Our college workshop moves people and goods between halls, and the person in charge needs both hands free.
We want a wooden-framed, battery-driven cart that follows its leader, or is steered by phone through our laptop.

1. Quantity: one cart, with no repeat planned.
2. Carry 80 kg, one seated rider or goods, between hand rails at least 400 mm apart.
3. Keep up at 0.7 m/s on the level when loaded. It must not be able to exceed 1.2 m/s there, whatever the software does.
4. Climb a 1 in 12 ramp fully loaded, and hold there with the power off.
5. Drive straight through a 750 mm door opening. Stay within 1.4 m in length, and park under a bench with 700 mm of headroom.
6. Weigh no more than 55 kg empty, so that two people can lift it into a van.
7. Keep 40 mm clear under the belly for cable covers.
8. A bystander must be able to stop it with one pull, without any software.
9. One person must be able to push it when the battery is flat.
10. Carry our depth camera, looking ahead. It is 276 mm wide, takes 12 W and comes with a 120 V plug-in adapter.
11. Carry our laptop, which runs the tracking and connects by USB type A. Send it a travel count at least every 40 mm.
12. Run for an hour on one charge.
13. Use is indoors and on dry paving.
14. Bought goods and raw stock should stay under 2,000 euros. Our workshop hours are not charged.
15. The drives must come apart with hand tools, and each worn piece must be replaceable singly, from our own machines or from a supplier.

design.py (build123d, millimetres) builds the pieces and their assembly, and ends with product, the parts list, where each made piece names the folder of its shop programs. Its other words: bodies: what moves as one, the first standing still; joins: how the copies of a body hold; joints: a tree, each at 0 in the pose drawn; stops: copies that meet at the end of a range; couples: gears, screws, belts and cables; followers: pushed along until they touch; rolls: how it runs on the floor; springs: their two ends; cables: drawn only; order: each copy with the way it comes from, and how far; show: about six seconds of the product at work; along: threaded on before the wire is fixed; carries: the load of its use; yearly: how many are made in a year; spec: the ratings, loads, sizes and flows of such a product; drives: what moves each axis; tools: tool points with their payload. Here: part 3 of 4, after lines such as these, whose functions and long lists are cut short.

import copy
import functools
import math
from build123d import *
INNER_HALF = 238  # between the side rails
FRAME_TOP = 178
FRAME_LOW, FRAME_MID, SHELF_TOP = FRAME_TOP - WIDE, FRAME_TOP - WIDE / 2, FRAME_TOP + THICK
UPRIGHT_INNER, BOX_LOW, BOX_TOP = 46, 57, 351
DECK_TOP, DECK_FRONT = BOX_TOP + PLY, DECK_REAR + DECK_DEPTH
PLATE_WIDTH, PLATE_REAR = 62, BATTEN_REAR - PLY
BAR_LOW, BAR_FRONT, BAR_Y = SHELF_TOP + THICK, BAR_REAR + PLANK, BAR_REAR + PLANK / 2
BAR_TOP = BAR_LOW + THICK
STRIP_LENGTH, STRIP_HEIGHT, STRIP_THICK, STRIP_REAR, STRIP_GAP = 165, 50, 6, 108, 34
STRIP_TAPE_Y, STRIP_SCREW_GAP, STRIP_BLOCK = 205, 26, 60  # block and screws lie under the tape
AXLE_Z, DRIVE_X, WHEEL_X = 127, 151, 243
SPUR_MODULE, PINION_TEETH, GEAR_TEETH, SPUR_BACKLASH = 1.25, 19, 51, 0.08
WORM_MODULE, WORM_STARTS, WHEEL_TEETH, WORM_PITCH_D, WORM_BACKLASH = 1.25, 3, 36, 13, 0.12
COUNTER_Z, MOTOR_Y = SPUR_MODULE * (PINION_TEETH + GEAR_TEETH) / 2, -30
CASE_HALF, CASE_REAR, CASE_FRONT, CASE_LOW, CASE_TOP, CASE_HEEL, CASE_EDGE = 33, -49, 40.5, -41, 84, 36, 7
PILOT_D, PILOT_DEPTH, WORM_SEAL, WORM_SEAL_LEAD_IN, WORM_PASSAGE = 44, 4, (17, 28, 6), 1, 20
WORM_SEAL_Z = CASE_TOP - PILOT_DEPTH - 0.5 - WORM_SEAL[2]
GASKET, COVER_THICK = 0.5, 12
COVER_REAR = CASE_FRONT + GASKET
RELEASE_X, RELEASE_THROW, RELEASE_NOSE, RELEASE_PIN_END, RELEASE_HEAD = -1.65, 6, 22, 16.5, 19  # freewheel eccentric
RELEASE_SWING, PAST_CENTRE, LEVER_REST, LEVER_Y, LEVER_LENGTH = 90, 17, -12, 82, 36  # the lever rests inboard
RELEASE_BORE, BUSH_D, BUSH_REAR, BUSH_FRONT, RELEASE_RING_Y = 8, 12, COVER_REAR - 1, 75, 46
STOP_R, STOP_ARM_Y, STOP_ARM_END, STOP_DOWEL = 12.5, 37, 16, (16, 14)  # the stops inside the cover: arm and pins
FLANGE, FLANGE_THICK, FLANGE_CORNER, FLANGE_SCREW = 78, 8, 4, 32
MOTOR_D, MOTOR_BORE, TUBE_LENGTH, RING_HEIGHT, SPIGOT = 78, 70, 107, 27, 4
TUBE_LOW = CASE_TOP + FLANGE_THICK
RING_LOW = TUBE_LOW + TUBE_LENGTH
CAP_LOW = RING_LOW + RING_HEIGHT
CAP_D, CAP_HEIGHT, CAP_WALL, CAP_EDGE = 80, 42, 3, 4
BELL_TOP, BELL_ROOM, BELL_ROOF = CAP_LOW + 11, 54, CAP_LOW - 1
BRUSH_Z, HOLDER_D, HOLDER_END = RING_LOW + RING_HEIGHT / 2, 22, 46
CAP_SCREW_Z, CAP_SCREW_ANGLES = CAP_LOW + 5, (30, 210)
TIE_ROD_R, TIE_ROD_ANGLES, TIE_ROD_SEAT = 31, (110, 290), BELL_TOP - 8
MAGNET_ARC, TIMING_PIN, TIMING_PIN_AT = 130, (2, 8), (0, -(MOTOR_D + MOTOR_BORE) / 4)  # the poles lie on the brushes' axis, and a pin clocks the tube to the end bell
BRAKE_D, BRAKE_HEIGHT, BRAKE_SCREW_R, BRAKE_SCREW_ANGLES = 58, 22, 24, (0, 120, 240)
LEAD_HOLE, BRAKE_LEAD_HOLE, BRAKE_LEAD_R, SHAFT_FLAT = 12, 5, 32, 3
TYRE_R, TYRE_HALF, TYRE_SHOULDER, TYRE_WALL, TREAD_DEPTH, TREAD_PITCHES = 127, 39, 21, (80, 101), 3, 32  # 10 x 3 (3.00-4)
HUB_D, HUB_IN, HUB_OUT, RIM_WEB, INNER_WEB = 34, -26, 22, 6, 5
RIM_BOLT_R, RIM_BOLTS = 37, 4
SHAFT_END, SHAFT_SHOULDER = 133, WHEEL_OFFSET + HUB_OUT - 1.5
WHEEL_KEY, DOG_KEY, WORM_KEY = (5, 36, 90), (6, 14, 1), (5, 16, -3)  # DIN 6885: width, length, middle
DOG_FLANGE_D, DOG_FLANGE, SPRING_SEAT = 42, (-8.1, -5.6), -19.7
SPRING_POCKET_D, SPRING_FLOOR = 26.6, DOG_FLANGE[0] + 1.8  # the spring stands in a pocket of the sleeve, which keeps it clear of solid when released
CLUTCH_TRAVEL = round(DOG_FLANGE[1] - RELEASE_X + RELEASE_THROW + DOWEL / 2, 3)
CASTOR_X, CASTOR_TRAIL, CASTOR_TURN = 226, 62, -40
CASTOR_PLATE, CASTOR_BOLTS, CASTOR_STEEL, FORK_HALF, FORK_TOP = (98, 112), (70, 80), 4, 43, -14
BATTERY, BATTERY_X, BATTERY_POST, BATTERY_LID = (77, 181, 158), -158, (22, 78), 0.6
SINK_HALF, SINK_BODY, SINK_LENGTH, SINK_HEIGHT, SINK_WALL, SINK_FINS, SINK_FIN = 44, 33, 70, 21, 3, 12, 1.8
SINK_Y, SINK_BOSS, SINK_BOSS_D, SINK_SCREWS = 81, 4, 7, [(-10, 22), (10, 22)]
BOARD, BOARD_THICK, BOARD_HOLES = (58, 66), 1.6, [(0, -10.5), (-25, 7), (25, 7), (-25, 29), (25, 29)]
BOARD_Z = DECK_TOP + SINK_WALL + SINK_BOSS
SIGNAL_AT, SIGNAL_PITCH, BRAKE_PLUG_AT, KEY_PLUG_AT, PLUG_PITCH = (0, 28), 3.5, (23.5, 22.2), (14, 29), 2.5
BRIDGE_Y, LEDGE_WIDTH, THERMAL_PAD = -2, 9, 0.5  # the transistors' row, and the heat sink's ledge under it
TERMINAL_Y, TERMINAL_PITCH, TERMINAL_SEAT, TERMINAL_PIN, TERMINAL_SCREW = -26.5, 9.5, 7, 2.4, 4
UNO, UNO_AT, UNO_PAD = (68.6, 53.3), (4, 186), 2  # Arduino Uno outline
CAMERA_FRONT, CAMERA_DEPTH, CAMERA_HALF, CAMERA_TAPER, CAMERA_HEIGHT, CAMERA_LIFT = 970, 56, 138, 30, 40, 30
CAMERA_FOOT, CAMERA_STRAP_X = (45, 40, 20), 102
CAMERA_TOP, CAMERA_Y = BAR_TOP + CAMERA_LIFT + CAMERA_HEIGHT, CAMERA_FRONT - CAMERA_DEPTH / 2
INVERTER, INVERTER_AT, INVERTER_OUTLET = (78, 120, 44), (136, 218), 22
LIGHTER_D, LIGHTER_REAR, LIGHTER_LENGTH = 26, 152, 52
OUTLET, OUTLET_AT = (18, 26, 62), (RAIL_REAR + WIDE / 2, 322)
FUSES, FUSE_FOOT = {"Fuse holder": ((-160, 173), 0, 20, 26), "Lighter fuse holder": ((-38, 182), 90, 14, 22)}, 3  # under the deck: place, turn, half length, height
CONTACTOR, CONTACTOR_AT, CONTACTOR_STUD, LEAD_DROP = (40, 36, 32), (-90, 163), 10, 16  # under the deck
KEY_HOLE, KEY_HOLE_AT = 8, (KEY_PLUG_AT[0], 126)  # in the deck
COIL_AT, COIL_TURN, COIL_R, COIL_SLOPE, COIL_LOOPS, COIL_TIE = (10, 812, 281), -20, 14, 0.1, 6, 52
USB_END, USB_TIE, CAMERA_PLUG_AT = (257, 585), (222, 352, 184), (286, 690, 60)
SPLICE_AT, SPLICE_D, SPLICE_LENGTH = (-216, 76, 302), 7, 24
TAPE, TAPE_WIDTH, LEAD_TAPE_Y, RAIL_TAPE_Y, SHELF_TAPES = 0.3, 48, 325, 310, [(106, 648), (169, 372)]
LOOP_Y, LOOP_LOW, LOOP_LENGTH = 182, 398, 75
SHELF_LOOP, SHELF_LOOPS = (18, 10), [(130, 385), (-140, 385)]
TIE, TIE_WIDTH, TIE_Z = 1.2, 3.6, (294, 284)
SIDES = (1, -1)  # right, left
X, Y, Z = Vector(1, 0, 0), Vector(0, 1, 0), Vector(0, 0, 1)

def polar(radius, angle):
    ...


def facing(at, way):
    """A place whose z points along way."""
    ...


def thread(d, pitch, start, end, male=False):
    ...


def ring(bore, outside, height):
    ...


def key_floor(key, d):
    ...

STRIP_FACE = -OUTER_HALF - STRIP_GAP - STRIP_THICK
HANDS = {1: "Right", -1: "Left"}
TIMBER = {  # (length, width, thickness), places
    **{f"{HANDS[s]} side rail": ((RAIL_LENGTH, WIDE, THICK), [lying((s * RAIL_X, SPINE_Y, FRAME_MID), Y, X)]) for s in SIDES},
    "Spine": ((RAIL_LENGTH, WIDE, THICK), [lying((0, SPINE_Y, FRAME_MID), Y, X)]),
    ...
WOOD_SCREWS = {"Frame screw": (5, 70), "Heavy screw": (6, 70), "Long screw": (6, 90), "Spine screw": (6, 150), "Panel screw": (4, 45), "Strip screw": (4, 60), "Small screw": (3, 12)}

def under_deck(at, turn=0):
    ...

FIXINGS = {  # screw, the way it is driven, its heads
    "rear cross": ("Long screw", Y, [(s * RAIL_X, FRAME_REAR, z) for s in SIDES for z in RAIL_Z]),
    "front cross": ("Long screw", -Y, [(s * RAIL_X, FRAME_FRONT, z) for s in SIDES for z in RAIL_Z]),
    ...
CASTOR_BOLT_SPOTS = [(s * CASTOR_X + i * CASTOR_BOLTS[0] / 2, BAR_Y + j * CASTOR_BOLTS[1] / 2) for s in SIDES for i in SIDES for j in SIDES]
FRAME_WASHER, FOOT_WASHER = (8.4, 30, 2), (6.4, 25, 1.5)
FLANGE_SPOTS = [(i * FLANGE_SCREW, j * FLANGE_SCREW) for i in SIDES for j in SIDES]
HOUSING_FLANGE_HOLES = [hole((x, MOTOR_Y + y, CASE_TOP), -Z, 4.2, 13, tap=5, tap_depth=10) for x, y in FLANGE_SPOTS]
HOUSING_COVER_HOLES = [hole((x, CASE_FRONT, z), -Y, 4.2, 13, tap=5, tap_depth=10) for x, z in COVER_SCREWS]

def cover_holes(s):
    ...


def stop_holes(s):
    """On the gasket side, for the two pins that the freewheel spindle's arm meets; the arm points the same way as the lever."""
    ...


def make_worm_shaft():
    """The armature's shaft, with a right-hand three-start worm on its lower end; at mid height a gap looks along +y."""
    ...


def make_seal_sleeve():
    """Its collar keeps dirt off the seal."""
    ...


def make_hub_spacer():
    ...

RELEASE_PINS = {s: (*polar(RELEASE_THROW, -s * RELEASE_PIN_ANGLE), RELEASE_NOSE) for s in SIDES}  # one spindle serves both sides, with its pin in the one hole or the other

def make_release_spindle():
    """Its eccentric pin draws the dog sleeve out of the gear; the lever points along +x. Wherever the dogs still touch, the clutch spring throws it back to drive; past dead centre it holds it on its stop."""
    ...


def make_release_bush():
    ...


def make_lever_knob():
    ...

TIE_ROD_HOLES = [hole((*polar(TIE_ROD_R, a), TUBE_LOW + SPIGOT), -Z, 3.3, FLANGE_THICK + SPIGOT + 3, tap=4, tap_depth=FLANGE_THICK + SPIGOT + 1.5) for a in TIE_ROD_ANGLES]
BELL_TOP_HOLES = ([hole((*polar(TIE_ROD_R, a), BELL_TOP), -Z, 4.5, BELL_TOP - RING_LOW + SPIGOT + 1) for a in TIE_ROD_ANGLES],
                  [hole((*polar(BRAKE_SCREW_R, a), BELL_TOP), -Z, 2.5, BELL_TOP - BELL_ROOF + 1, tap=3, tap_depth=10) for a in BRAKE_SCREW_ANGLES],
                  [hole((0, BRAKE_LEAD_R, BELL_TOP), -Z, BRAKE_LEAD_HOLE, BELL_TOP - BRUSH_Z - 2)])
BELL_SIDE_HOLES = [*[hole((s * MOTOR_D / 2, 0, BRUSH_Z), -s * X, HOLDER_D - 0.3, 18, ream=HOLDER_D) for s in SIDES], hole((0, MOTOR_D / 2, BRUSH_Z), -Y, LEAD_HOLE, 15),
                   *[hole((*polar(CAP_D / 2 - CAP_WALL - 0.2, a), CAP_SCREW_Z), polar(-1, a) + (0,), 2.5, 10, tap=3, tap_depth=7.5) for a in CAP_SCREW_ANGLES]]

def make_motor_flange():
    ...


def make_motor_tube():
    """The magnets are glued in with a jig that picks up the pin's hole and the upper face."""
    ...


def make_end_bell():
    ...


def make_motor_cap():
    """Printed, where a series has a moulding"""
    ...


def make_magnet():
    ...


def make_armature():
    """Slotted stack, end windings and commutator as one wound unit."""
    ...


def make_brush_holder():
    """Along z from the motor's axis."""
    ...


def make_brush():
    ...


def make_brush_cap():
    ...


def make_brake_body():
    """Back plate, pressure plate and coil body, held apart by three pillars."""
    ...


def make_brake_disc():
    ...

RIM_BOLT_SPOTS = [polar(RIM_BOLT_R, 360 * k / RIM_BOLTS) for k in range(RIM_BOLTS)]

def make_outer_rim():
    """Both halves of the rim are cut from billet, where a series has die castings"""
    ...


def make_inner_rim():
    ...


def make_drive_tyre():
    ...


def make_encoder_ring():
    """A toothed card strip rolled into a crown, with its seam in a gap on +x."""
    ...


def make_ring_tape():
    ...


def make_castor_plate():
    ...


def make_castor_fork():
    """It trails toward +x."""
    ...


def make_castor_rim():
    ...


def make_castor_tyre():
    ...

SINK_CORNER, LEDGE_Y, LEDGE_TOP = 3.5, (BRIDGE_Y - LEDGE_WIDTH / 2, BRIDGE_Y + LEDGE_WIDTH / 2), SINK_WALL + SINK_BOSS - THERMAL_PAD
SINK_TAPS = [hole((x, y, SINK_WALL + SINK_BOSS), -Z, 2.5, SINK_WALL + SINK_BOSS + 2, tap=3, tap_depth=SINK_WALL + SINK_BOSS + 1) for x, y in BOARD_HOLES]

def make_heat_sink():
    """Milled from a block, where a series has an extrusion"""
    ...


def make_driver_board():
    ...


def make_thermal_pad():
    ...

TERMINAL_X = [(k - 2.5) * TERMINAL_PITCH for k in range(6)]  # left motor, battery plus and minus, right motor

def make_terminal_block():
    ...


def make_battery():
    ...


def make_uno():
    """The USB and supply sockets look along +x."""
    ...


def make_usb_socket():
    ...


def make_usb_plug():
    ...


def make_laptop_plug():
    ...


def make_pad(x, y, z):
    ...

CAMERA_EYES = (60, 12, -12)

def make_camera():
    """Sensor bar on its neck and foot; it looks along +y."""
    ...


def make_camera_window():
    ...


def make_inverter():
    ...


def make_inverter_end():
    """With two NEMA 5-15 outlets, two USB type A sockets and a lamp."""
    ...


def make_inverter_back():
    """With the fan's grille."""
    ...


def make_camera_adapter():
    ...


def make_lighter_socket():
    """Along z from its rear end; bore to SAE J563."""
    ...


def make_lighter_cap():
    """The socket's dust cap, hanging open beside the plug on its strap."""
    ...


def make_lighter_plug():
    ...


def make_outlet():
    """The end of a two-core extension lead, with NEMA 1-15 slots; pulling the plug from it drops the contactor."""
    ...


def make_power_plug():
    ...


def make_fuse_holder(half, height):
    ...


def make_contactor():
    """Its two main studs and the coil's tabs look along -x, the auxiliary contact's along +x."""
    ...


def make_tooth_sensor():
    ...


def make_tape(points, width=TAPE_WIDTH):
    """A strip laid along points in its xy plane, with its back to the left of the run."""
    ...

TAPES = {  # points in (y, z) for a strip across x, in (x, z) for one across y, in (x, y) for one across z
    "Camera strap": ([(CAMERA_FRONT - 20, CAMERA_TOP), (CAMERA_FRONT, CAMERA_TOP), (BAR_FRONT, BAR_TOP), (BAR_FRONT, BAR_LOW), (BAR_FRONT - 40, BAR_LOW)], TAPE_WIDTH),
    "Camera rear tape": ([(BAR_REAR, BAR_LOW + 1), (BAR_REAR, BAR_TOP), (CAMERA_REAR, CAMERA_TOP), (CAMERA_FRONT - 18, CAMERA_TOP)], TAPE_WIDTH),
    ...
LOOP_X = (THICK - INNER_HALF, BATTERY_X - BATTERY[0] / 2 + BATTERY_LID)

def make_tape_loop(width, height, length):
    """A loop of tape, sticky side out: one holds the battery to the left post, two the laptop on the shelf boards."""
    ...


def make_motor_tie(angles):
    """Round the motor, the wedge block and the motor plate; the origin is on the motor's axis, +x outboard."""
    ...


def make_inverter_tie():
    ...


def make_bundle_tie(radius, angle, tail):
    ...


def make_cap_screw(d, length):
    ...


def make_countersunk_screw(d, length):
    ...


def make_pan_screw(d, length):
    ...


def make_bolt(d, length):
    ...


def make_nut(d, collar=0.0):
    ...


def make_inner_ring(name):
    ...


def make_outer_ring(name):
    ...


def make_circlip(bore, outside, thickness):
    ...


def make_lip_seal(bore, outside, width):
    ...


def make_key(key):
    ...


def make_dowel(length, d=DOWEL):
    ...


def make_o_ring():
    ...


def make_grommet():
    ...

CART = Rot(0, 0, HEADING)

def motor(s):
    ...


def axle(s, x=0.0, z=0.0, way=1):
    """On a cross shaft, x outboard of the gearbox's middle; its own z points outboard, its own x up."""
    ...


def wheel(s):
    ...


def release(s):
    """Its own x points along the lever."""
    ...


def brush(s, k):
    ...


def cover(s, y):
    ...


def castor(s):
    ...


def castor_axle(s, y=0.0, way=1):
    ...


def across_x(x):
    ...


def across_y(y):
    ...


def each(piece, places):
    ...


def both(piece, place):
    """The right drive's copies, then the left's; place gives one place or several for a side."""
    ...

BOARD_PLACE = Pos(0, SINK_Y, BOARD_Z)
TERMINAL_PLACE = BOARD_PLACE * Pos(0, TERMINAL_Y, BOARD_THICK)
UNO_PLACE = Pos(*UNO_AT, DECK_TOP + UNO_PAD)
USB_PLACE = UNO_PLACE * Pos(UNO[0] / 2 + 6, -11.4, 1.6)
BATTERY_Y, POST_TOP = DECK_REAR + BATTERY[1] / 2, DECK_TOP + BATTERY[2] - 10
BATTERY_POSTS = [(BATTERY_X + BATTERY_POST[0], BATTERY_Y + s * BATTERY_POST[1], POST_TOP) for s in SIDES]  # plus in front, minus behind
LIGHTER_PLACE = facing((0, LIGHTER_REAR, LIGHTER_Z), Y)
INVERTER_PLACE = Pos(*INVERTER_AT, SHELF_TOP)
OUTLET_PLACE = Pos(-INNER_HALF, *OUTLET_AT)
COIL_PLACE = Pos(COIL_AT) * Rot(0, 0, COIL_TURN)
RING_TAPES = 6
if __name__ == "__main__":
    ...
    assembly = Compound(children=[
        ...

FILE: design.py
        *both(make_seal_sleeve(), axle),  # Seal sleeve
        *both(make_hub_spacer(), axle),  # Hub spacer
        *both(make_lip_seal(*WORM_SEAL), lambda s: motor(s) * Pos(0, 0, WORM_SEAL_Z)),  # Worm seal
        *both(make_release_spindle(), release),  # Release spindle
        *both(make_release_bush(), release),  # Release bush
        *both(make_dowel(16), lambda s: release(s) * Pos(*RELEASE_PINS[s][:2], RELEASE_PIN_END)),  # Release pin
        *both(make_dowel(STOP_DOWEL[0]), lambda s: release(s) * facing((STOP_ARM_END, 0, STOP_ARM_Y), -X)),  # Stop arm
        *both(make_dowel(STOP_DOWEL[1]), lambda s: [cover(s, COVER_REAR - STOP_DOWEL[1] / 2) * Pos(h["at"]) for h in stop_holes(s)]),  # Stop pin
        *both(make_o_ring(), lambda s: release(s) * Pos(0, 0, RELEASE_RING_Y)),  # Release O-ring
        *both(make_circlip(6, 12, 0.7), lambda s: release(s) * Pos(0, 0, BUSH_FRONT + 0.15) * Rot(0, 0, 180)),  # Release clip
        *both(make_dowel(LEVER_LENGTH), lambda s: release(s) * facing((-RELEASE_BORE / 2, 0, LEVER_Y), X)),  # Release lever
        *both(make_lever_knob(), lambda s: release(s) * facing((LEVER_LENGTH - RELEASE_BORE / 2 + 3, 0, LEVER_Y), -X)),  # Lever knob

        *both(make_motor_flange(), motor),  # Motor flange
        *both(make_cap_screw(5, 16), lambda s: [motor(s) * Pos(x, y, TUBE_LOW) for x, y in FLANGE_SPOTS]),  # Flange screw
        *both(make_inner_ring("6003"), lambda s: motor(s) * Pos(0, 0, CASE_TOP)),  # Worm bearing inner
        *both(make_outer_ring("6003"), lambda s: motor(s) * Pos(0, 0, CASE_TOP)),  # Worm bearing outer
        *both(make_circlip(30, 37, 1.5), lambda s: motor(s) * Pos(0, 0, CASE_TOP - 1.5)),  # Flange circlip
        *both(make_circlip(16.2, 21, 1), lambda s: motor(s) * Pos(0, 0, CASE_TOP - 1)),  # Shaft circlip

        *both(make_worm_shaft(), motor),  # Worm shaft
        *both(make_armature(), motor),  # Armature
        *both(make_motor_tube(), motor),  # Motor tube
        *both(make_magnet(), lambda s: [motor(s) * Rot(0, 0, a - MAGNET_ARC / 2) for a in (0, 180)]),  # Field magnet
        *both(make_inner_ring("6000"), lambda s: motor(s) * Pos(0, 0, BELL_ROOF)),  # Top bearing inner
        *both(make_outer_ring("6000"), lambda s: motor(s) * Pos(0, 0, BELL_ROOF)),  # Top bearing outer
        *both(ring(20, 25.4, 1), lambda s: motor(s) * Pos(0, 0, BELL_ROOF + 8)),  # Wave washer
        *both(make_end_bell(), motor),  # End bell
        *both(make_dowel(*TIMING_PIN[::-1]), lambda s: motor(s) * Pos(*TIMING_PIN_AT, RING_LOW - TIMING_PIN[1] / 2)),  # Timing pin
        *both(make_cap_screw(4, 140), lambda s: [motor(s) * Pos(*polar(TIE_ROD_R, a), TIE_ROD_SEAT) for a in TIE_ROD_ANGLES]),  # Tie screw
        *both(make_brush_holder(), lambda s: [brush(s, k) for k in SIDES]),  # Brush holder
        *both(make_brush(), lambda s: [brush(s, k) for k in SIDES]),  # Carbon brush
        *both(ring(5.4, 6.4, 11), lambda s: [brush(s, k) * Pos(0, 0, 28) for k in SIDES]),  # Brush spring
        *both(make_brush_cap(), lambda s: [brush(s, k) for k in SIDES]),  # Brush cap
        *both(make_grommet(), lambda s: motor(s) * facing((0, MOTOR_D / 2 - 4, BRUSH_Z), Y)),  # Lead grommet
        *both(make_brake_body(), lambda s: motor(s) * Pos(0, 0, BELL_TOP)),  # Brake body
        *both(make_brake_disc(), lambda s: motor(s) * Pos(0, 0, BELL_TOP)),  # Brake disc
        *both(make_cap_screw(3, 30), lambda s: [motor(s) * Pos(*polar(BRAKE_SCREW_R, a), BELL_TOP + BRAKE_HEIGHT) for a in BRAKE_SCREW_ANGLES]),  # Brake screw
        *both(make_motor_cap(), lambda s: motor(s) * Pos(0, 0, CAP_LOW)),  # Motor cap
        *both(make_countersunk_screw(3, 8), lambda s: [motor(s) * facing((*polar(CAP_D / 2 - 0.2, a), CAP_SCREW_Z), polar(1, a) + (0,)) for a in CAP_SCREW_ANGLES]),  # Cap screw
        *both(make_motor_tie([(-135, 30), (-45, 22), (5, 32)]), lambda s: Pos(s * DRIVE_X, MOTOR_Y, TIE_Z[0]) * Rot(0, 90 - 90 * s, 0)),  # Upper motor tie
        *both(make_motor_tie([(-170, 28), (-112, 16), (-72, 20)]), lambda s: Pos(s * DRIVE_X, MOTOR_Y, TIE_Z[1]) * Rot(0, 90 - 90 * s, 0)),  # Lower motor tie

        *both(make_outer_rim(), wheel),  # Outer rim
        *both(make_inner_rim(), wheel),  # Inner rim
        *both(make_drive_tyre(), wheel),  # Drive tyre
        *both(make_cap_screw(6, 20), lambda s: [wheel(s) * facing((x, y, -INNER_WEB), -Z) for x, y in RIM_BOLT_SPOTS]),  # Rim bolt
        *both(make_nut(6, 1.8), lambda s: [wheel(s) * Pos(x, y, RIM_WEB) for x, y in RIM_BOLT_SPOTS]),  # Rim nut
        *both(make_key(WHEEL_KEY), lambda s: axle(s, WHEEL_KEY[2], key_floor(WHEEL_KEY, 17))),  # Wheel key
        *both(ring(13, 24, 2.5), lambda s: wheel(s) * Pos(0, 0, HUB_OUT)),  # Wheel washer
        *both(make_nut(12, 3.6), lambda s: wheel(s) * Pos(0, 0, HUB_OUT + 2.5)),  # Wheel nut
        *both(make_encoder_ring(), lambda s: wheel(s) * Pos(0, 0, TYRE_HALF)),  # Encoder ring
        *both(make_ring_tape(), lambda s: [wheel(s) * Pos(0, 0, TYRE_HALF) * Rot(0, 0, 10 + 360 * k / RING_TAPES) for k in range(RING_TAPES)]),  # Ring tape

        *both(make_castor_plate(), lambda s: Pos(s * CASTOR_X, BAR_Y, BAR_LOW)),  # Castor plate
        *both(make_castor_fork(), castor),  # Castor fork
        *both(make_castor_rim(), castor_axle),  # Castor rim
        *both(make_castor_tyre(), castor_axle),  # Castor tyre
        *both(make_bolt(12, 110), lambda s: castor_axle(s, FORK_HALF)),  # Castor axle
        *both(make_nut(12, 3.6), lambda s: castor_axle(s, -FORK_HALF, -1)),  # Castor axle nut
        *each(make_bolt(10, 65), [facing((x, y, BAR_LOW - CASTOR_STEEL), -Z) for x, y in CASTOR_BOLT_SPOTS]),  # Castor bolt
        *each(ring(10.5, 25, 2), [Pos(x, y, BAR_TOP) for x, y in CASTOR_BOLT_SPOTS]),  # Castor washer
        *each(ring(10.2, 18, 2.2), [Pos(x, y, BAR_TOP + 2) for x, y in CASTOR_BOLT_SPOTS]),  # Castor lock washer
        *each(make_nut(10), [Pos(x, y, BAR_TOP + 4.2) for x, y in CASTOR_BOLT_SPOTS]),  # Castor nut

        CART * Pos(BATTERY_X, BATTERY_Y, DECK_TOP) * make_battery(),  # Battery-1
        *each(ring(5.3, 10, 2), [Pos(p) for p in BATTERY_POSTS]),  # Battery lug
        *each(make_cap_screw(5, 10), [Pos(p) * Pos(0, 0, 2) for p in BATTERY_POSTS]),  # Battery screw
        CART * Pos(0, SINK_Y, DECK_TOP) * make_heat_sink(),  # Heat sink-1
        CART * Pos(0, SINK_Y + BRIDGE_Y, DECK_TOP + LEDGE_TOP) * make_thermal_pad(),  # Thermal pad-1
        CART * BOARD_PLACE * make_driver_board(),  # Driver board-1
        *each(make_pan_screw(3, 6), [BOARD_PLACE * Pos(x, y, BOARD_THICK) for x, y in BOARD_HOLES]),  # Board screw
        CART * TERMINAL_PLACE * make_terminal_block(),  # Terminal block-1
        *each(make_pan_screw(TERMINAL_SCREW, 5), [TERMINAL_PLACE * Pos(x, 0, TERMINAL_SEAT) for x in TERMINAL_X]),  # Terminal screw
        CART * Pos(*UNO_AT, DECK_TOP) * make_pad(48, 40, UNO_PAD),  # Controller pad-1
        CART * UNO_PLACE * make_uno(),  # Controller-1
        CART * USB_PLACE * make_usb_socket(),  # USB socket-1
        CART * USB_PLACE * make_usb_plug(),  # USB plug-1
        CART * Pos(*USB_END, FRAME_TOP) * make_laptop_plug(),  # Laptop plug-1
        CART * Plane(Vector(CAMERA_PLUG_AT) + X * 4, x_dir=Y, z_dir=-X).location * make_laptop_plug(),  # Camera plug-1
        CART * facing(SPLICE_AT, Y) * ring(4, SPLICE_D, SPLICE_LENGTH),  # Lead splice-1
        CART * Pos(0, CAMERA_Y, BAR_TOP) * make_camera(),  # Depth camera-1
        *each(make_camera_window(), [facing((x, CAMERA_FRONT - 2, CAMERA_TOP - CAMERA_HEIGHT / 2), Y) for x in CAMERA_EYES]),  # Camera window
        CART * INVERTER_PLACE * make_inverter(),  # Inverter-1
        CART * INVERTER_PLACE * Pos(0, INVERTER[1] / 2 - 10) * make_inverter_end(),  # Inverter end-1
        CART * INVERTER_PLACE * Rot(0, 0, 180) * Pos(0, INVERTER[1] / 2 - 10) * make_inverter_back(),  # Inverter back-1
        CART * INVERTER_PLACE * Pos(INVERTER_OUTLET, INVERTER[1] / 2, 20) * make_camera_adapter(),  # Camera adapter-1
        CART * Plane((INVERTER_AT[0], INVERTER_AT[1] + 13, SHELF_TOP), x_dir=X, z_dir=-Y).location * make_inverter_tie(),  # Inverter tie-1
        CART * LIGHTER_PLACE * make_lighter_socket(),  # Lighter socket-1
        CART * Plane(LIGHTER_PLACE.position, x_dir=(-1, 0, 0.2), z_dir=Y).location * make_lighter_cap(),  # Lighter cap-1
        CART * LIGHTER_PLACE * make_lighter_plug(),  # Lighter plug-1
        CART * OUTLET_PLACE * make_outlet(),  # Power outlet-1
        CART * OUTLET_PLACE * Pos(-OUTLET[0] / 2, -OUTLET[1] / 2) * make_power_plug(),  # Power plug-1
        CART * under_deck(*FUSES["Fuse holder"][:2]) * make_fuse_holder(*FUSES["Fuse holder"][2:]),  # Fuse holder-1
        CART * under_deck(*FUSES["Lighter fuse holder"][:2]) * make_fuse_holder(*FUSES["Lighter fuse holder"][2:]),  # Lighter fuse holder-1
        CART * under_deck(CONTACTOR_AT) * make_contactor(),  # Contactor-1
        CART * Pos(STRIP_FACE + STRIP_THICK, STRIP_REAR, AXLE_Z) * make_tooth_sensor(),  # Tooth sensor-1
        *each(make_tape(*TAPES["Camera strap"]), [across_x(s * CAMERA_STRAP_X) for s in SIDES]),  # Camera strap
        CART * across_x(0) * make_tape(*TAPES["Camera rear tape"]),  # Camera rear tape-1
        CART * across_x(0) * make_tape(*TAPES["Camera foot tape"]),  # Camera foot tape-1
        CART * across_x(BATTERY_X) * make_tape(*TAPES["Battery tape"]),  # Battery tape-1
        CART * across_x(0) * make_tape(*TAPES["Coil tape"]),  # Coil tape-1
        CART * COIL_PLACE * Pos(0, 0, -COIL_SLOPE * COIL_TIE) * across_x(COIL_TIE) * make_bundle_tie(COIL_R + 2.5, 110, 60),  # Coil tie-1
        CART * Pos(USB_TIE) * across_y(0) * make_bundle_tie(4.4, 90, 45),  # Lead tie-1
        *each(make_tape(*TAPES["Shelf tape"]), [Pos(x, 0) * across_y(y) for x, y in SHELF_TAPES]),  # Shelf tape
        CART * Pos(sum(LOOP_X) / 2, LOOP_Y, LOOP_LOW) * make_tape_loop(TAPE_WIDTH, LOOP_X[1] - LOOP_X[0], LOOP_LENGTH),  # Battery loop-1
        *each(make_tape_loop(*SHELF_LOOP, TAPE_WIDTH), [Plane((x, y - TAPE_WIDTH / 2, SHELF_TOP + SHELF_LOOP[1] / 2), x_dir=Z, z_dir=Y).location for x, y in SHELF_LOOPS]),  # Shelf loop
        CART * across_y(LIGHTER_REAR + LIGHTER_LENGTH + 28) * make_tape(*TAPES["Plug tape"]),  # Plug tape-1
        CART * across_y(LEAD_TAPE_Y) * make_tape(*TAPES["Lead tape"]),  # Lead tape-1
        CART * across_y(STRIP_TAPE_Y) * make_tape(*TAPES["Strip tape"]),  # Strip tape-1
        CART * across_y(RAIL_TAPE_Y) * make_tape(*TAPES["Rail tape"]),  # Rail tape-1
        CART * Pos(0, 0, AXLE_Z - 5) * make_tape(*TAPES["Strip end tape"]),  # Strip end tape-1
        *each(make_tape(*TAPES["Outlet tape"]), [Pos(0, 0, OUTLET_AT[1] + s * 24) for s in SIDES]),  # Outlet tape
    ])


# ---------------------------------------------------------------- product
def made(name, material, finish, **more):
    return {name: {"folder": name.lower().replace(" ", "_"), "material": material, "finish": finish, **more}}


def bought(what, finish=None, material=None, grams=None, **more):
    return {k: v for k, v in dict(bought=what, finish=finish, material=material, grams=grams, **more).items() if v is not None}


def tapped(holes, pitch, most=math.inf):
    return [thread(h["tap"], pitch, h["at"], Vector(h["at"]) + Vector(h["along"]) * min(h["tap_depth"], most)) for h in holes if h["tap"]]


def of(s, name, count=1):
    """One side's copies of a piece that both sides have."""
    return [f"{name}-{SIDES.index(s) * count + k + 1}" for k in range(count)]


def one(s, name):
    return of(s, name)[0]


def many(name, count):
    return [f"{name}-{k + 1}" for k in range(count)]


def fixing(key):
    screw, start = FIXINGS[key][0], 0
    for other, (kind, _, heads) in FIXINGS.items():
        if other == key:
            return [f"{screw}-{start + k + 1}" for k in range(len(heads))]
        start += len(heads) * (kind == screw)


def put(copies, way=None, travel=40, **more):
    return {"put": [copies] if isinstance(copies, str) else copies, **({"from": list(way), "travel": travel} if way else {}), **more}


def screw_in(key):
    return put(fixing(key), -FIXINGS[key][1], WOOD_SCREWS[FIXINGS[key][0]][1] + 5)


def wound(copies):
    """Tape, laid on from the roll."""
    return put(copies, in_place="wound")


def tied(copies):
    return put(copies, in_place="tied")


PINE = ("Right upright", "Left upright", "Lower batten", "Upper batten", "Filler", "Riser", "Tongue", "Castor bar")
PANELS = ("Deck", "Right motor plate", "Left motor plate")
ALU, CASTOR, BRUSH_SET = "aluminium 6061-T6", "8 inch pneumatic swivel castor, 135 kg", "carbon brush 7 x 10 with holder, spring and cap"
MOTOR_SET, BRAKE = "permanent-magnet DC motor armature and magnet set, ferrite Y30, 24 V 350 W 3800 rpm", "spring-applied disc brake 2 N m, coil 12 V 6.7 W"
UNO_UNIT, CAMERA_UNIT, LIGHTER_UNIT = "Arduino Uno controller 5 V", "Kinect depth camera 12 V 12 W", "lighter socket 12 V 15 A"
INVERTER_UNIT, TERMINAL_UNIT, RED_TAPE = "inverter 12 V to 120 V 100 W", "barrier terminal block 6 x 9.5 mm, M4, 41 A, 80 A for 5 s", dict(finish="#e0262e plastic", material="PVC", flexible=True)
CLIP = dict(finish="blackened steel", material="spring steel", flexible=True)
SEAL = dict(finish="black rubber", material="rubber NBR")  # drawn at nominal size, without the oversize of their rubber

PIECES = {
    **{k: v for name in TIMBER if name != "Sensor strip" for k, v in made(name, *(("plywood", "plywood") if name in PANELS else ("pine", "#c4964e pine") if name in PINE else ("spruce", "spruce"))).items()},
    **made("Sensor strip", ALU, "aluminium"),
    **{name: bought(f"WOOD {d}x{length}", "blackened steel") for name, (d, length) in WOOD_SCREWS.items()},
    "Bar bolt": bought("ISO10642 M8x90", "zinc steel"), "Tongue bolt": bought("ISO4017 M8x180", "zinc steel"), "Frame nut": bought("ISO7040 M8", "zinc steel"),
    **{name: bought("flat washer {} x {} x {}".format(*size), "zinc steel", "mild steel S235") for name, size in (("Frame washer", FRAME_WASHER), ("Foot washer", FOOT_WASHER))},
    **made("Gear housing", "aluminium A356", "#a9abad paint", threads=tapped(HOUSING_FLANGE_HOLES + HOUSING_COVER_HOLES, 0.8)),
    **made("Cover gasket", "card", "grey card"),
    **{k: v for s in SIDES for k, v in made(f"{HANDS[s]} gear cover", ALU, "aluminium", threads=tapped(cover_holes(s)[1], 1, COVER_THICK)).items()},
    "Cover screw": bought("ISO10642 M5x20"), "Mount washer": bought("ISO7089 M6"), "Mount screw": bought("ISO4762 M6x25"), "Foot screw": bought("ISO4762 M6x65"),
    "Worm wheel": bought("throated worm wheel, CuSn12, module 1.25, 36 teeth, for a three-start right-hand worm at 30 centres, bore 14 H7 with keyway", "bronze", "phosphor bronze"),
    **made("Countershaft", "case-hardening steel 16MnCr5", "steel"),
    **made("Countershaft spacer", "free-cutting steel 11SMnPb30", "steel"),
    **{name: bought(f"parallel key DIN 6885 A {k[0]} x {k[0]} x {k[1]}", "steel", "steel C45") for name, k in (("Worm wheel key", WORM_KEY), ("Sleeve key", DOG_KEY), ("Wheel key", WHEEL_KEY))},
    **{f"{name} bearing {part}": bought(f"BEARING {size}") for name, size in (("Counter", 6201), ("Output", 6003), ("Worm", 6003), ("Top", 6000)) for part in ("inner", "outer")},
    "Counter circlip": bought("circlip DIN 472 32 x 1.2", **CLIP), "Output circlip": bought("circlip DIN 472 35 x 1.5", **CLIP), "Flange circlip": bought("circlip DIN 472 35 x 1.5", **CLIP),
    "Shaft circlip": bought("circlip DIN 471 17 x 1", **CLIP), "Release clip": bought("DIN6799 6"),
    "Counter plug": bought("rubber-coated end cover 32 x 7", **SEAL), "Output plug": bought("rubber-coated end cover 35 x 7", **SEAL),
    "Output seal": bought("shaft seal DIN 3760 22 x 35 x 7", **SEAL), "Worm seal": bought("shaft seal DIN 3760 17 x 28 x 6", **SEAL),
    **made("Output shaft", "alloy steel 42CrMo4", "steel", threads=[thread(12, 1.75, (0, 0, SHAFT_END), (0, 0, SHAFT_SHOULDER + 3.5), True)]),
    **made("Output gear", "case-hardening steel 16MnCr5", "steel"),
    **made("Gear bush", "phosphor bronze", "bronze"),
    **made("Dog sleeve", "alloy steel 42CrMo4", "steel"),
    **made("Clutch spring", "spring steel", "steel"),
    **made("Seal sleeve", "stainless steel 303", "stainless steel"),
    **made("Hub spacer", "free-cutting steel 11SMnPb30", "blackened steel"),
    **made("Release spindle", "alloy steel 42CrMo4", "blackened steel"),
    **made("Release bush", "phosphor bronze", "bronze"),
    "Stop arm": bought("ISO2338 4x16"), "Stop pin": bought("ISO2338 4x14"), "Release O-ring": bought("ORING 5.5x1.5"),
    **{name: bought(f"hardened dowel pin DIN 6325 4 x {length}", "steel", "bearing steel 100Cr6") for name, length in (("Release pin", 16), ("Release lever", LEVER_LENGTH))},
    **made("Lever knob", "PETG", "black plastic"),
    **made("Motor flange", ALU, "aluminium", threads=tapped(TIE_ROD_HOLES, 0.7, FLANGE_THICK + SPIGOT)),
    "Flange screw": bought("ISO4762 M5x16", "zinc steel"),
    **made("Worm shaft", "alloy steel 42CrMo4", "steel"),
    "Armature": bought(MOTOR_SET, "copper", "electrical steel M400-50A", 1250), "Field magnet": bought(MOTOR_SET, "dark grey paint", "ferrite", 190),
    **made("Motor tube", "mild steel S235", "#232325 paint"), "Timing pin": bought("ISO2338 2x8"),
    "Wave washer": bought("wave washer 20 x 25.4, 2 free, for a 26 mm bearing seat", **CLIP),
    **made("End bell", ALU, "#8b8b89 paint", threads=tapped(BELL_TOP_HOLES[1] + BELL_SIDE_HOLES, 0.5)),
    "Tie screw": bought("motor through-bolt M4 x 140 with socket head", "zinc steel", "bolt steel 23MnB4", threads=[thread(4, 0.7, (0, 0, -120), (0, 0, -140), True)]),
    "Brush holder": bought(BRUSH_SET, "#8b8b89 plastic", "bakelite", 14, threads=[thread(16, 1, (0, 0, HOLDER_END), (0, 0, 39))]), "Carbon brush": bought(BRUSH_SET, "dark grey paint", "carbon", 4),
    "Brush spring": bought(BRUSH_SET, "bronze", "phosphor bronze", 1), "Brush cap": bought(BRUSH_SET, "black plastic", "bakelite", 2, threads=[thread(16, 1, (0, 0, HOLDER_END - 0.5), (0, 0, 39), True)]),
    "Lead grommet": bought("grommet 12 x 10", **SEAL),
    "Brake body": bought(BRAKE, "zinc steel", "mild steel S235", 310), "Brake disc": bought(BRAKE, "dark grey paint", "sintered steel", 25), "Brake screw": bought("ISO4762 M3x30"),
    **made("Motor cap", "PA12", "#2b2b2d plastic"), "Cap screw": bought("ISO10642 M3x8", "blackened steel"),
    **{name: bought("cable ties 3.6 mm, chained", "#e6ee3c plastic", "PA6", flexible=True) for name in ("Upper motor tie", "Lower motor tie", "Inverter tie", "Coil tie", "Lead tie")},
    **made("Outer rim", ALU, "aluminium", inside="black paint"), **made("Inner rim", ALU, "black paint"),
    "Drive tyre": bought("foam-filled wheelchair tyre 3.00-4 (10 x 3)", "#77797a rubber", "rubber NR", 1700),
    "Rim bolt": bought("ISO4762 M6x20"), "Rim nut": bought("ISO7040 M6"), "Wheel washer": bought("ISO7089 M12"), "Wheel nut": bought("ISO7040 M12"),  # wheel nuts to 20 N m
    **made("Encoder ring", "card", "white card"), "Ring tape": bought("cloth tape 48 mm", **RED_TAPE),
    "Castor plate": bought(CASTOR, "zinc steel", "mild steel S235", 480), "Castor fork": bought(CASTOR, "zinc steel", "mild steel S235", 800),
    "Castor rim": bought("castor wheel 2.50-4 with two ball bearings", "chrome", "steel DC01", 520), "Castor tyre": bought("castor wheel 2.50-4 with two ball bearings", "black rubber", "rubber NR", 520),
    "Castor axle": bought("ISO4017 M12x110", "zinc steel"), "Castor axle nut": bought("ISO7040 M12", "zinc steel"), "Castor bolt": bought("ISO4017 M10x65", "zinc steel"),
    "Castor washer": bought("flat washer 10.5 x 25 x 2", "zinc steel", "mild steel S235"), "Castor lock washer": bought("spring lock washer DIN 127 M10", "zinc steel", "spring steel"), "Castor nut": bought("ISO4032 M10", "zinc steel"),
    "Battery": bought("sealed lead-acid battery 12 V 18 Ah", "#161618 plastic", "ABS", 5300, threads=[thread(5, 0.8, (BATTERY_POST[0], s * BATTERY_POST[1], BATTERY[2] - 10), (BATTERY_POST[0], s * BATTERY_POST[1], BATTERY[2] - 22)) for s in SIDES]),
    "Battery lug": bought("ring terminal DIN 46234 M5 for 6 to 10 mm2", "tin", "copper"), "Battery screw": bought("ISO4762 M5x10", "zinc steel"),
    **made("Heat sink", ALU, "aluminium", threads=tapped(SINK_TAPS, 0.5, SINK_WALL + SINK_BOSS)),
    "Thermal pad": bought("insulating thermal gap pad 3 W/mK, 55 x 9 x 0.75, squeezed to 0.5", "grey rubber", "silicone"),
    **made("Driver board", "FR4", "green plastic"), "Board screw": bought("ISO7045 M3x6"),
    "Terminal block": bought(TERMINAL_UNIT, "black plastic", "PBT-GF30 V0", 30, threads=[thread(TERMINAL_SCREW, 0.7, (x, 0, TERMINAL_SEAT), (x, 0, 1)) for x in TERMINAL_X]), "Terminal screw": bought("ISO7045 M4x5", "zinc steel"),
    "Controller pad": bought("double-sided foam tape 2 mm", "#e0262e plastic", "foam"),
    "Controller": bought(UNO_UNIT, "#1c2226 plastic", "FR4", 22), "USB socket": bought(UNO_UNIT, "tin", "steel DC01", 3), "USB plug": bought("USB-B plug of a 2 m lead", "white plastic", "PVC", 10),
    "Laptop plug": bought("USB-A plug of a 2 m lead", "white plastic", "PVC", 10), "Camera plug": bought("USB-A plug of the camera's lead", "black plastic", "PVC", 10),
    "Lead splice": bought("insulated crimp butt connector for 4 to 6 mm2", "black plastic", "copper", 3),
    "Depth camera": bought(CAMERA_UNIT, "#101012 plastic", "ABS", 560), "Camera window": bought(CAMERA_UNIT, "#4c5a57 plastic", "PC", 1),
    "Inverter": bought(INVERTER_UNIT, "#8e9092 paint", "aluminium 6063-T6", 330), **dict.fromkeys(("Inverter end", "Inverter back"), bought(INVERTER_UNIT, "black plastic", "ABS V0", 30)),
    "Camera adapter": bought("plug-in mains adapter 120 V to 12 V 13 W, double insulated", "black plastic", "PC V0", 110),
    "Lighter socket": bought(LIGHTER_UNIT, "chrome", "steel DC01", 35), "Lighter cap": bought(LIGHTER_UNIT, "black rubber", "PVC", 3), "Lighter plug": bought("lighter plug 12 V with 10 A fuse", "black plastic", "PA6", 25),
    "Power outlet": bought("two-pole outlet of an extension lead, which switches the contactor's 12 V coil", "#1d3329 plastic", "PVC", 40), "Power plug": bought("two-pole plug with 1 A fuse", "#1d3329 plastic", "PVC", 15),
    "Fuse holder": bought("MAXI blade fuse holder with 50 A fuse", "black plastic", "PA6", 35), "Lighter fuse holder": bought("blade fuse holder with 10 A fuse", "black plastic", "PA6", 20),
    "Contactor": bought("DC contactor 100 A with auxiliary contact 2 A, isolated coil 12 V 5 W with suppressor", "black plastic", "PBT-GF30 V0", 150),
    "Tooth sensor": bought("infrared reflective encoder sensor 5 V", "white plastic", "PC", 4),
    **{name: bought("cloth tape 48 mm", **RED_TAPE) for name in (*TAPES, "Battery loop", "Shelf loop")},
    "Plug tape": bought("insulating tape 19 mm", "black plastic", "PVC", flexible=True),
}

BODIES, JOINTS, COUPLES, JOINS, DRIVES, FOLLOWERS, SPRINGS, STOPS = {"frame": []}, [], [], [], [], [], [], []
for s in SIDES:
    hand, at = HANDS[s].lower(), Vector(s * DRIVE_X, 0, AXLE_Z)
    BODIES |= {  # the output gear counts with the wheel, as when engaged; released, it stays with the worm while the shaft turns inside it
        f"{hand} wheel": [*[one(s, n) for n in ("Output shaft", "Output gear", "Gear bush", "Clutch spring", "Sleeve key", "Seal sleeve", "Hub spacer", "Outer rim", "Inner rim", "Drive tyre", "Wheel key", "Wheel washer", "Wheel nut", "Encoder ring")],
                          *of(s, "Output bearing inner", 2), *of(s, "Rim bolt", RIM_BOLTS), *of(s, "Rim nut", RIM_BOLTS), *of(s, "Ring tape", RING_TAPES)],
        f"{hand} countershaft": [*[one(s, n) for n in ("Countershaft", "Worm wheel", "Countershaft spacer", "Worm wheel key")], *of(s, "Counter bearing inner", 2)],
        f"{hand} rotor": [one(s, n) for n in ("Worm shaft", "Armature", "Worm bearing inner", "Top bearing inner", "Shaft circlip", "Brake disc")],
        f"{hand} clutch": of(s, "Dog sleeve"),
        f"{hand} release": [one(s, n) for n in ("Release spindle", "Release pin", "Stop arm", "Release O-ring", "Release clip", "Release lever", "Lever knob")],
        f"{hand} castor": [one(s, n) for n in ("Castor fork", "Castor axle", "Castor axle nut")],
        f"{hand} castor wheel": [one(s, n) for n in ("Castor rim", "Castor tyre")],
    }
    JOINTS += [
        {"name": f"{hand} wheel", "type": "hinge", "on": "frame", "moves": f"{hand} wheel", "at": at, "axis": -X},
        {"name": f"{hand} countershaft", "type": "hinge", "on": "frame", "moves": f"{hand} countershaft", "at": at + Z * COUNTER_Z, "axis": -X},
        {"name": f"{hand} rotor", "type": "hinge", "on": "frame", "moves": f"{hand} rotor", "at": at + Y * MOTOR_Y + Z * CASE_TOP, "axis": Z},
        {"name": f"{hand} clutch", "type": "slide", "on": f"{hand} wheel", "moves": f"{hand} clutch", "at": at, "axis": -s * X, "range": [0, CLUTCH_TRAVEL]},
        {"name": f"{hand} release", "type": "hinge", "on": "frame", "moves": f"{hand} release", "at": at + X * s * RELEASE_X + Y * PLATE_REAR, "axis": s * Y, "range": [0, RELEASE_SWING],
         "holds_by": [one(s, "Release O-ring"), one(s, "Release bush")]},
        {"name": f"{hand} castor", "type": "hinge", "on": "frame", "moves": f"{hand} castor", "at": castor(s).position, "axis": Z},
        {"name": f"{hand} castor wheel", "type": "hinge", "on": f"{hand} castor", "moves": f"{hand} castor wheel", "at": castor_axle(s).position, "axis": [*polar(1, CASTOR_TURN + 90), 0]},
    ]
    COUPLES += [
        {"follows": f"{hand} countershaft", "drive": f"{hand} wheel", "ratio": -GEAR_TEETH / PINION_TEETH, "between": [one(s, "Countershaft"), one(s, "Output gear")]},
        {"follows": f"{hand} rotor", "drive": f"{hand} countershaft", "ratio": -WHEEL_TEETH / WORM_STARTS, "between": [one(s, "Worm shaft"), one(s, "Worm wheel")]},
    ]
    FOLLOWERS.append({"joint": f"{hand} clutch", "between": [one(s, "Dog sleeve"), one(s, "Release pin")], "toward": -1})
    SPRINGS.append({"copy": one(s, "Clutch spring"), "from": [f"{hand} wheel", at + X * s * SPRING_SEAT], "to": [f"{hand} clutch", at + X * s * SPRING_FLOOR]})
    STOPS += [{"joint": f"{hand} clutch", "at": 0, "between": [one(s, "Dog sleeve"), one(s, "Output gear")]},
              *[{"joint": f"{hand} release", "at": end, "between": [one(s, "Stop arm"), pin]} for end, pin in zip((0, RELEASE_SWING), of(s, "Stop pin", 2))]]
    # 0.051 N m/A, 0.19 ohm, 1.5 A idle, through 32.2 to 1: 19 A give 0.89 N m, which pass at 82 per cent; the driver's limit of 40 A gives 2 N m, at 63 per cent from rest.
    # The 24 V motors turn the wheels at 65 rpm on the cart's 12 V
    DRIVES.append({"joint": f"{hand} wheel", "by": [of(s, "Field magnet", 2)[0], one(s, "Armature")], "rated": 23, "peak": 40, "speed": 390, "brake": True})
    JOINS += [
        *[[c, one(s, "Gear housing"), "press"] for c in (*of(s, "Counter plug", 2), one(s, "Output plug"), one(s, "Output seal"), one(s, "Worm seal"))],
        *[[c, one(s, "Countershaft"), "press"] for c in of(s, "Counter bearing inner", 2)],
        *[[c, one(s, "Output shaft"), "press"] for c in of(s, "Output bearing inner", 2)],
        *[[one(s, n), one(s, "Worm shaft"), "press"] for n in ("Worm bearing inner", "Top bearing inner", "Armature")],
        *[[one(s, n), one(s, "Release spindle"), "press"] for n in ("Release pin", "Stop arm", "Release lever")], *[[c, f"{HANDS[s]} gear cover-1", "press"] for c in (*of(s, "Stop pin", 2), one(s, "Release bush"))],
        [one(s, "Gear bush"), one(s, "Output gear"), "press"], [one(s, "Timing pin"), one(s, "End bell"), "press"],
        [one(s, "Lever knob"), one(s, "Release lever"), "glue"],
        *[[c, one(s, "Motor tube"), "glue"] for c in of(s, "Field magnet", 2)],
        *[[c, one(s, "End bell"), "glue"] for c in of(s, "Brush holder", 2)], [one(s, "Lead grommet"), one(s, "End bell"), "press"],
        *[[one(s, n), c, "tie"] for n in ("Upper motor tie", "Lower motor tie") for c in (one(s, "Motor tube"), one(s, "Wedge block"), f"{HANDS[s]} motor plate-1")],
        *[[c, one(s, n), "glue"] for c in of(s, "Ring tape", RING_TAPES) for n in ("Drive tyre", "Encoder ring")],  # tapes and pads stick by their own adhesive
    ]
JOINS += [
    ["Terminal block-1", "Driver board-1", "solder"], ["Thermal pad-1", "Heat sink-1", "glue"], ["Tooth sensor-1", "Sensor strip-1", "glue"],
    # plugs are held by the springs of their contacts, and pull out by hand
    ["USB plug-1", "USB socket-1", "press"], ["Lighter plug-1", "Lighter socket-1", "press"], ["Power plug-1", "Power outlet-1", "press"], ["Camera adapter-1", "Inverter end-1", "press"],
    ["Inverter tie-1", "Inverter-1", "tie"], ["Inverter tie-1", "Shelf board-1", "tie"], ["Battery-1", "Deck-1", "rests"], ["Laptop plug-1", "Right side rail-1", "rests"],
    *[[tape, c, "glue"] for tape, held in {
        "Controller pad-1": ("Controller-1", "Deck-1"), "Battery tape-1": ("Battery-1", "Deck-1"), "Battery loop-1": ("Battery-1", "Left post-1"), **dict.fromkeys(many("Shelf tape", 2), ("Shelf board-1",)),
        "Coil tape-1": ("Tongue-1",), "Plug tape-1": ("Spine-1", "Lighter plug-1"), "Lead tape-1": ("Spine-1",),
        "Strip tape-1": ("Left side rail-1", "Sensor strip-1"), "Rail tape-1": ("Left side rail-1",), "Strip end tape-1": ("Rail tape-1", "Sensor strip-1"),
        "Shelf loop-1": ("Shelf board-1",), "Shelf loop-2": ("Shelf board-2",), **dict.fromkeys(many("Outlet tape", 2), ("Left post-1", "Power outlet-1")),
        **dict.fromkeys([*many("Camera strap", 2), "Camera rear tape-1", "Camera foot tape-1"], ("Depth camera-1", "Castor bar-1"))}.items() for c in held],
]

def drive_steps(s):
    """One gearmotor, built on the bench."""
    hand, out, a = HANDS[s].lower(), s * X, lambda name: one(s, name)
    ends = lambda name: list(zip(of(s, name, 2), (out, -out)))
    bearing = lambda name, side: [of(s, f"{name} bearing {part}", 2)[SIDES.index(side)] for part in ("inner", "outer")]  # 1 outboard, -1 inboard
    circlip = lambda name, side: of(s, f"{name} circlip", 2)[SIDES.index(side)]
    lever = Plane(release(s)).x_dir
    radial = lambda name, travel: [put(c, way, travel) for c, way in zip(of(s, name, 2), (X, -X))]
    motor_steps = [
        put(a("Motor flange")), put([a("Worm bearing inner"), a("Worm bearing outer")], -Z, 20), put(a("Flange circlip"), -Z, 10),
        {"group": f"{hand} armature", "steps": [put(a("Worm shaft")), put(a("Armature"), Z, 155), put([a("Top bearing inner"), a("Top bearing outer")], Z, 30)]},
        put(f"@{hand} armature", Z, 70), put(a("Shaft circlip"), -Z, 60),
        {"group": f"{hand} field", "steps": [put(a("Motor tube")), put(of(s, "Field magnet", 2), Z, 95)]},
        put(f"@{hand} field", Z, 165), put(a("Wave washer"), Z, 25),
        {"group": f"{hand} bell", "steps": [put(a("End bell")), put(a("Timing pin"), -Z, 10)]}, put(f"@{hand} bell", Z, 60), put(of(s, "Tie screw", 2), Z, 155),
        *radial("Brush holder", 30), *radial("Carbon brush", 40), *radial("Brush spring", 25), *radial("Brush cap", 12), put(a("Lead grommet"), Y, 12),
        put([a("Brake body"), a("Brake disc")], Z, 20), put(of(s, "Brake screw", 3), Z, 35), put(a("Motor cap"), Z, 40),
        *[put(c, (*polar(1, angle), 0), 12) for c, angle in zip(of(s, "Cap screw", 2), CAP_SCREW_ANGLES)]]
    return [
        put(a("Gear housing")), put(a("Worm seal"), Z, 20), {"group": f"{hand} motor", "steps": motor_steps}, put(f"@{hand} motor", Z, 60), put(of(s, "Flange screw", 4), Z, 200),
        # one arm holds the gear with its sleeve through the mouth, the other brings the shaft, which its bearing centres in the bore
        {"group": f"{hand} clutch gear", "steps": [put(a("Output gear")), put(a("Gear bush"), out, 15), put(a("Dog sleeve"), -out, 10)]}, put(f"@{hand} clutch gear", Y, 80),
        {"group": f"{hand} axle", "steps": [put(a("Output shaft")), put(bearing("Output", -1), -out, 15), put(a("Clutch spring"), out, 160), put(a("Sleeve key"), Z, 10)]}, put(f"@{hand} axle", -out, 180),
        put(circlip("Output", -1), -out, 15), put(bearing("Output", 1), out, 115), put(circlip("Output", 1), out, 110),
        # then the same with the worm wheel and the countershaft
        put(a("Worm wheel"), Y, 75),
        {"group": f"{hand} pinion", "steps": [put(a("Countershaft")), put(bearing("Counter", 1), out, 15), put(a("Worm wheel key"), Z, 10)]}, put(f"@{hand} pinion", out, 80),
        put(circlip("Counter", 1), out, 15), put(a("Countershaft spacer"), -out, 40), put(bearing("Counter", -1), -out, 25), put(circlip("Counter", -1), -out, 15), *[put(c, way, 12) for c, way in ends("Counter plug")],
        put(a("Output plug"), -out, 12), put(a("Output seal"), out, 110), put(a("Seal sleeve"), out, 110), put(a("Hub spacer"), out, 90), put(a("Cover gasket"), Y, 10),
        {"group": f"{hand} cover", "steps": [
            put(f"{HANDS[s]} gear cover-1"), put(a("Release bush"), -Y, 40), put(of(s, "Stop pin", 2), -Y, 10),
            {"group": f"{hand} spindle", "steps": [put(a("Release spindle")), put(a("Release pin"), -Y, 15), put(a("Stop arm"), lever, 12), put(a("Release O-ring"), Y, 47)]},
            put(f"@{hand} spindle", -Y, 55), put(a("Release clip"), lever, 15), put(a("Release lever"), lever, 15), put(a("Lever knob"), lever, 15)]},
        put(f"@{hand} cover", Y, 35), put(of(s, "Cover screw", 6), Y, 25)]


def wheel_steps(s):
    hand, out, a = HANDS[s].lower(), s * X, lambda name: one(s, name)
    return [
        {"group": f"{hand} tyred wheel", "steps": [put(a("Outer rim")), put(a("Drive tyre"), -out, 80), put(a("Inner rim"), -out, 50), put(of(s, "Rim bolt", RIM_BOLTS), -out, 60), put(of(s, "Rim nut", RIM_BOLTS), out, 40),
                                                   put(a("Encoder ring"), out, 10), put(of(s, "Ring tape", RING_TAPES), out, 40)]},
        put(a("Wheel key"), Z, 10), put(f"@{hand} tyred wheel", out, 100), put(a("Wheel washer"), out, 55), put(a("Wheel nut"), out, 55)]


def castor_steps(s):
    hand, a, across = HANDS[s].lower(), lambda name: one(s, name), Vector(*polar(1, CASTOR_TURN + 90))
    return [{"group": f"{hand} swivel castor", "steps": [
        put([a("Castor plate"), a("Castor fork")]), put(of(s, "Castor bolt", 4), -Z, 70), put([a("Castor rim"), a("Castor tyre")], -Z, 140), put(a("Castor axle"), across, 120), put(a("Castor axle nut"), -across, 20)]},
        put(f"@{hand} swivel castor", -Z, 70)]


ORDER = [
    put("Rear cross member-1"), put(["Right side rail-1", "Left side rail-1", "Spine-1"], Y), screw_in("rear cross"), screw_in("spine"),
    {"group": "front", "steps": [put("Front cross member-1"), put("Riser-1", Y), screw_in("riser")]}, put("@front", Y), screw_in("front cross"), screw_in("spine front"),
    put(["Right post-1", "Left post-1"], Z, 100), screw_in("post foot"), screw_in("Right post"), screw_in("Left post"), put("Top bar-1", Z), screw_in("top bar"),
    *[step for s in SIDES for step in (put(f"{HANDS[s]} arm rail-1", s * X), screw_in(f"{HANDS[s]} arm"))],
    put(many("Shelf board", 2), Z), screw_in("shelves"), put("Filler-1", Z, 50), screw_in("filler"),
    put("Tongue-1", Z), screw_in("tongue rear"), screw_in("tongue"), put(many("Frame washer", 8)[6:], Z, 10), put(many("Tongue bolt", 2), Z, 185), put("Castor bar-1", Z), put(many("Bar bolt", 4), Z, 95),
    put(many("Frame washer", 6), -Z, 20), put(many("Frame nut", 6), -Z, 20),
    {"group": "rear box", "steps": [
        put("Lower batten-1"), put(["Right upright-1", "Left upright-1"], Y), put("Upper batten-1", -Y), screw_in("battens"), put(["Right motor plate-1", "Left motor plate-1"], -Y), screw_in("plates"),
        *[step for s in SIDES for step in ({"group": f"{HANDS[s].lower()} drive", "steps": drive_steps(s)}, put(f"@{HANDS[s].lower()} drive", -Y, 60))],
        put(many("Mount washer", 12), Y, 10), put(many("Mount screw", 12), Y, 30), put(many("Foot washer", 4), Y, 10), put(many("Foot screw", 4), Y, 70),
        *[put(one(s, "Wedge block"), s * X, 90) for s in SIDES],
        tied(many("Upper motor tie", 2)), tied(many("Lower motor tie", 2))]},
    put("@rear box", -Y, 40), screw_in("box front"), screw_in("box rear"),
    *[step for s in SIDES for step in wheel_steps(s) + castor_steps(s)],
    put(many("Castor washer", 8), Z, 30), put(many("Castor lock washer", 8), Z, 30), put(many("Castor nut", 8), Z, 30),
    put("Strip block-1", -X), put("Sensor strip-1", -X), screw_in("strip"), put("Tooth sensor-1", Z, 40), wound(["Strip tape-1", "Rail tape-1"]), wound("Strip end tape-1"),
    put(["Inverter-1", "Inverter end-1", "Inverter back-1"], path=[[0, 0, 10], [0, 250, 0], [0, 0, 420]]), tied("Inverter tie-1"), put("Camera adapter-1", Y, 20),
    {"group": "lighter", "steps": [put(["Lighter socket-1", "Lighter cap-1"]), put("Lighter plug-1", Y, 50)]}, put("@lighter", Z, 30), wound(["Plug tape-1", "Lead tape-1"]),
    {"group": "deck", "steps": [
        put("Deck-1"), put(["Fuse holder-1", "Lighter fuse holder-1", "Contactor-1"], -Z), screw_in("fuse"), put("Heat sink-1", Z), screw_in("heat sink"), put("Thermal pad-1", Z),
        {"group": "driver", "steps": [put("Driver board-1"), put("Terminal block-1", Z, 10), put(many("Terminal screw", 6), Z, 15)]}, put("@driver", Z, 30), put(many("Board screw", len(BOARD_HOLES)), Z, 25),
        put("Controller pad-1", Z), put(["Controller-1", "USB socket-1"], Z), put("USB plug-1", X, 15)]},
    put("@deck", Z, 40), screw_in("deck"),
    put(["Depth camera-1", *many("Camera window", 3)], Z), wound(many("Camera strap", 2)), wound(["Camera rear tape-1", "Camera foot tape-1", "Coil tape-1", *many("Shelf tape", 2)]), put(many("Shelf loop", 2), Z),
    tied(["Coil tie-1", "Lead tie-1"]), put("Camera plug-1", X), put("Lead splice-1", -X),
    put("Power outlet-1", -X), wound(many("Outlet tape", 2)), put("Battery-1", Z, 20), wound(["Battery tape-1", "Battery loop-1"]),
    put(many("Battery lug", 2), Z, 15), put(many("Battery screw", 2), Z, 20), put("Laptop plug-1", Z), put("Power plug-1", -Y, 20),
]


def cable(d, colour, *points):
    """A run through points; a point given as (place, way) sets its own direction."""
    spots = [Vector(p[0]) if len(p) == 2 else Vector(p) for p in points]
    steps = [(b - a).normalized() for a, b in zip(spots, spots[1:])]
    ways = [Vector(p[1]) if len(p) == 2 else a + b for p, a, b in zip(points, steps[:1] + steps, steps + steps[-1:])]
    return {"d": d, "finish": f"{colour} plastic", "through": [["frame", [round(v, 1) for v in p], [round(v, 3) for v in w.normalized()]] for p, w in zip(spots, ways)]}


def terminal(k):
    return (TERMINAL_X[k], SINK_Y + TERMINAL_Y - 4, BOARD_Z + BOARD_THICK + TERMINAL_SEAT + 2.2), Y


def fuse_end(name, end, way, aside=0.0):
    """A fuse holder's end, with the way into it (1) or out of it (-1)."""
    at, turn, half, _ = FUSES[name]
    return tuple((under_deck(at, turn) * Pos(end * half, aside, -LEAD_DROP)).position), polar(-end * way, turn) + (0,)


def contactor_end(end, y, way, drop=LEAD_DROP):
    """A stud or tab of the contactor, with the way into it (1) or out of it (-1)."""
    return (CONTACTOR_AT[0] + end * (CONTACTOR[0] / 2 + 4 * (abs(y) == CONTACTOR_STUD)), CONTACTOR_AT[1] + y, BOX_TOP - drop), -end * way * X


def to_key_plug(k):
    """Up through the deck and over into the driver's key plug."""
    (x, y), top = KEY_HOLE_AT, BOARD_Z + BOARD_THICK + 7
    return [(x - 8 + k, y + 8 + 2 * k, BOX_TOP - 11), ((x + 2.3 * k, y, BOX_TOP), Z), ((x + 2.3 * k, y, top), Z), (x + 2.4 * k, y - 8, top + 9), ((x + PLUG_PITCH * k, SINK_Y + KEY_PLUG_AT[1], top), -Z)]


def shifted(points, by):
    return [tuple(Vector(p) + Vector(by)) for p in points]


def from_brush(s, k):
    at = lambda x, y: (s * DRIVE_X + k * x, MOTOR_Y + y, AXLE_Z + BRUSH_Z - 1.3)
    return [at(20, 7.4), at(9, 18), (at(1.9, 32), Y), (at(1.9, 43), Y)]


def from_brake(s, k):
    at = lambda y, z: (s * DRIVE_X + k * 0.9, MOTOR_Y + y, AXLE_Z + z)
    return [at(BRAKE_D / 2, BELL_TOP + 18), (at(BRAKE_LEAD_R, BELL_TOP + 4), -Z), (at(BRAKE_LEAD_R, BRUSH_Z + 8), -Z), (at(BRAKE_LEAD_R + 5.5, BRUSH_Z + 2.5), Y), (at(43, BRUSH_Z + 2.5), Y)]


def to_brake_plug(s, k):
    x, y = s * BRAKE_PLUG_AT[0] + k * PLUG_PITCH / 2, SINK_Y + BRAKE_PLUG_AT[1]
    return [(x + s * 12, y - 40, 392), (x, y - 12, 393), ((x, y, BOARD_Z + BOARD_THICK + 6), -Z)]


def in_usb_tie(angle):
    x, z = polar(2.35, angle)
    return (USB_TIE[0] + x, USB_TIE[1], USB_TIE[2] + z), Y


def under_shelf_tape(k):
    return [((SHELF_TAPES[k][0], SHELF_TAPES[k][1] + s * TAPE_WIDTH / 4, SHELF_TOP + 2.3), -Y) for s in SIDES]


def camera_coil():
    """Spare cable, laid in long loops on the tongue."""
    points, at = [], lambda x, y=0, z=0: tuple((COIL_PLACE * Pos(x, y, z - COIL_SLOPE * x)).position)
    for k in range(COIL_LOOPS):
        half, (y, z) = 84 + 6 * (k % 3) + k, polar(COIL_R, 31 * k)
        for x, f in ((0, 1), (half - 15, 1.15), (half + 3, 0), (half - 15, -1.15), (0, -1), (25 - half, -1.15), (7 - half, 0), (25 - half, 1.15)):
            points.append(at(x, f * y, f * z))
    return points + [at(0), at(COIL_TIE), at(COIL_TIE + 35, -8, 8)]


RIGHT_ARCH = [(134, 31, 339), (111, 29, 352), (91, 26, 389), (57, 26, 409), (29, 22, 403)]
LEFT_SAG = [(-134, 31, 339), (-103, 28, 336), (-73, 25, 311), (-50, 25, 287), (-27, 25, 293), (-19, 24, 322), (-23, 25, 358)]
UNO_PINS = [((UNO_AT[0] - 26 + 2.54 * k, UNO_AT[1] - UNO[1] / 2 + 2.2, DECK_TOP + UNO_PAD + 10), -Z) for k in range(5)]
SIGNAL_PINS = [((SIGNAL_AT[0] + (1.5 - k) * SIGNAL_PITCH, SINK_Y + SIGNAL_AT[1] + 3, BOARD_Z + BOARD_THICK + 3), Y) for k in range(4)]
PLUS, MINUS = (Vector(p) + Z * 1.8 for p in BATTERY_POSTS)
LIGHTER_END = LIGHTER_REAR + LIGHTER_LENGTH + 72

OUTLET_X, SPLICE_MID = -INNER_HALF - OUTLET[0] / 2, tuple(Vector(SPLICE_AT) + Y * SPLICE_LENGTH / 2)
GREEN_LOOP = [(-247, 230, 258), (-249, 268, 240), (-230, 306, 258), (-196, 284, 292), (-166, 246, 334), (-128, 218, 342)]
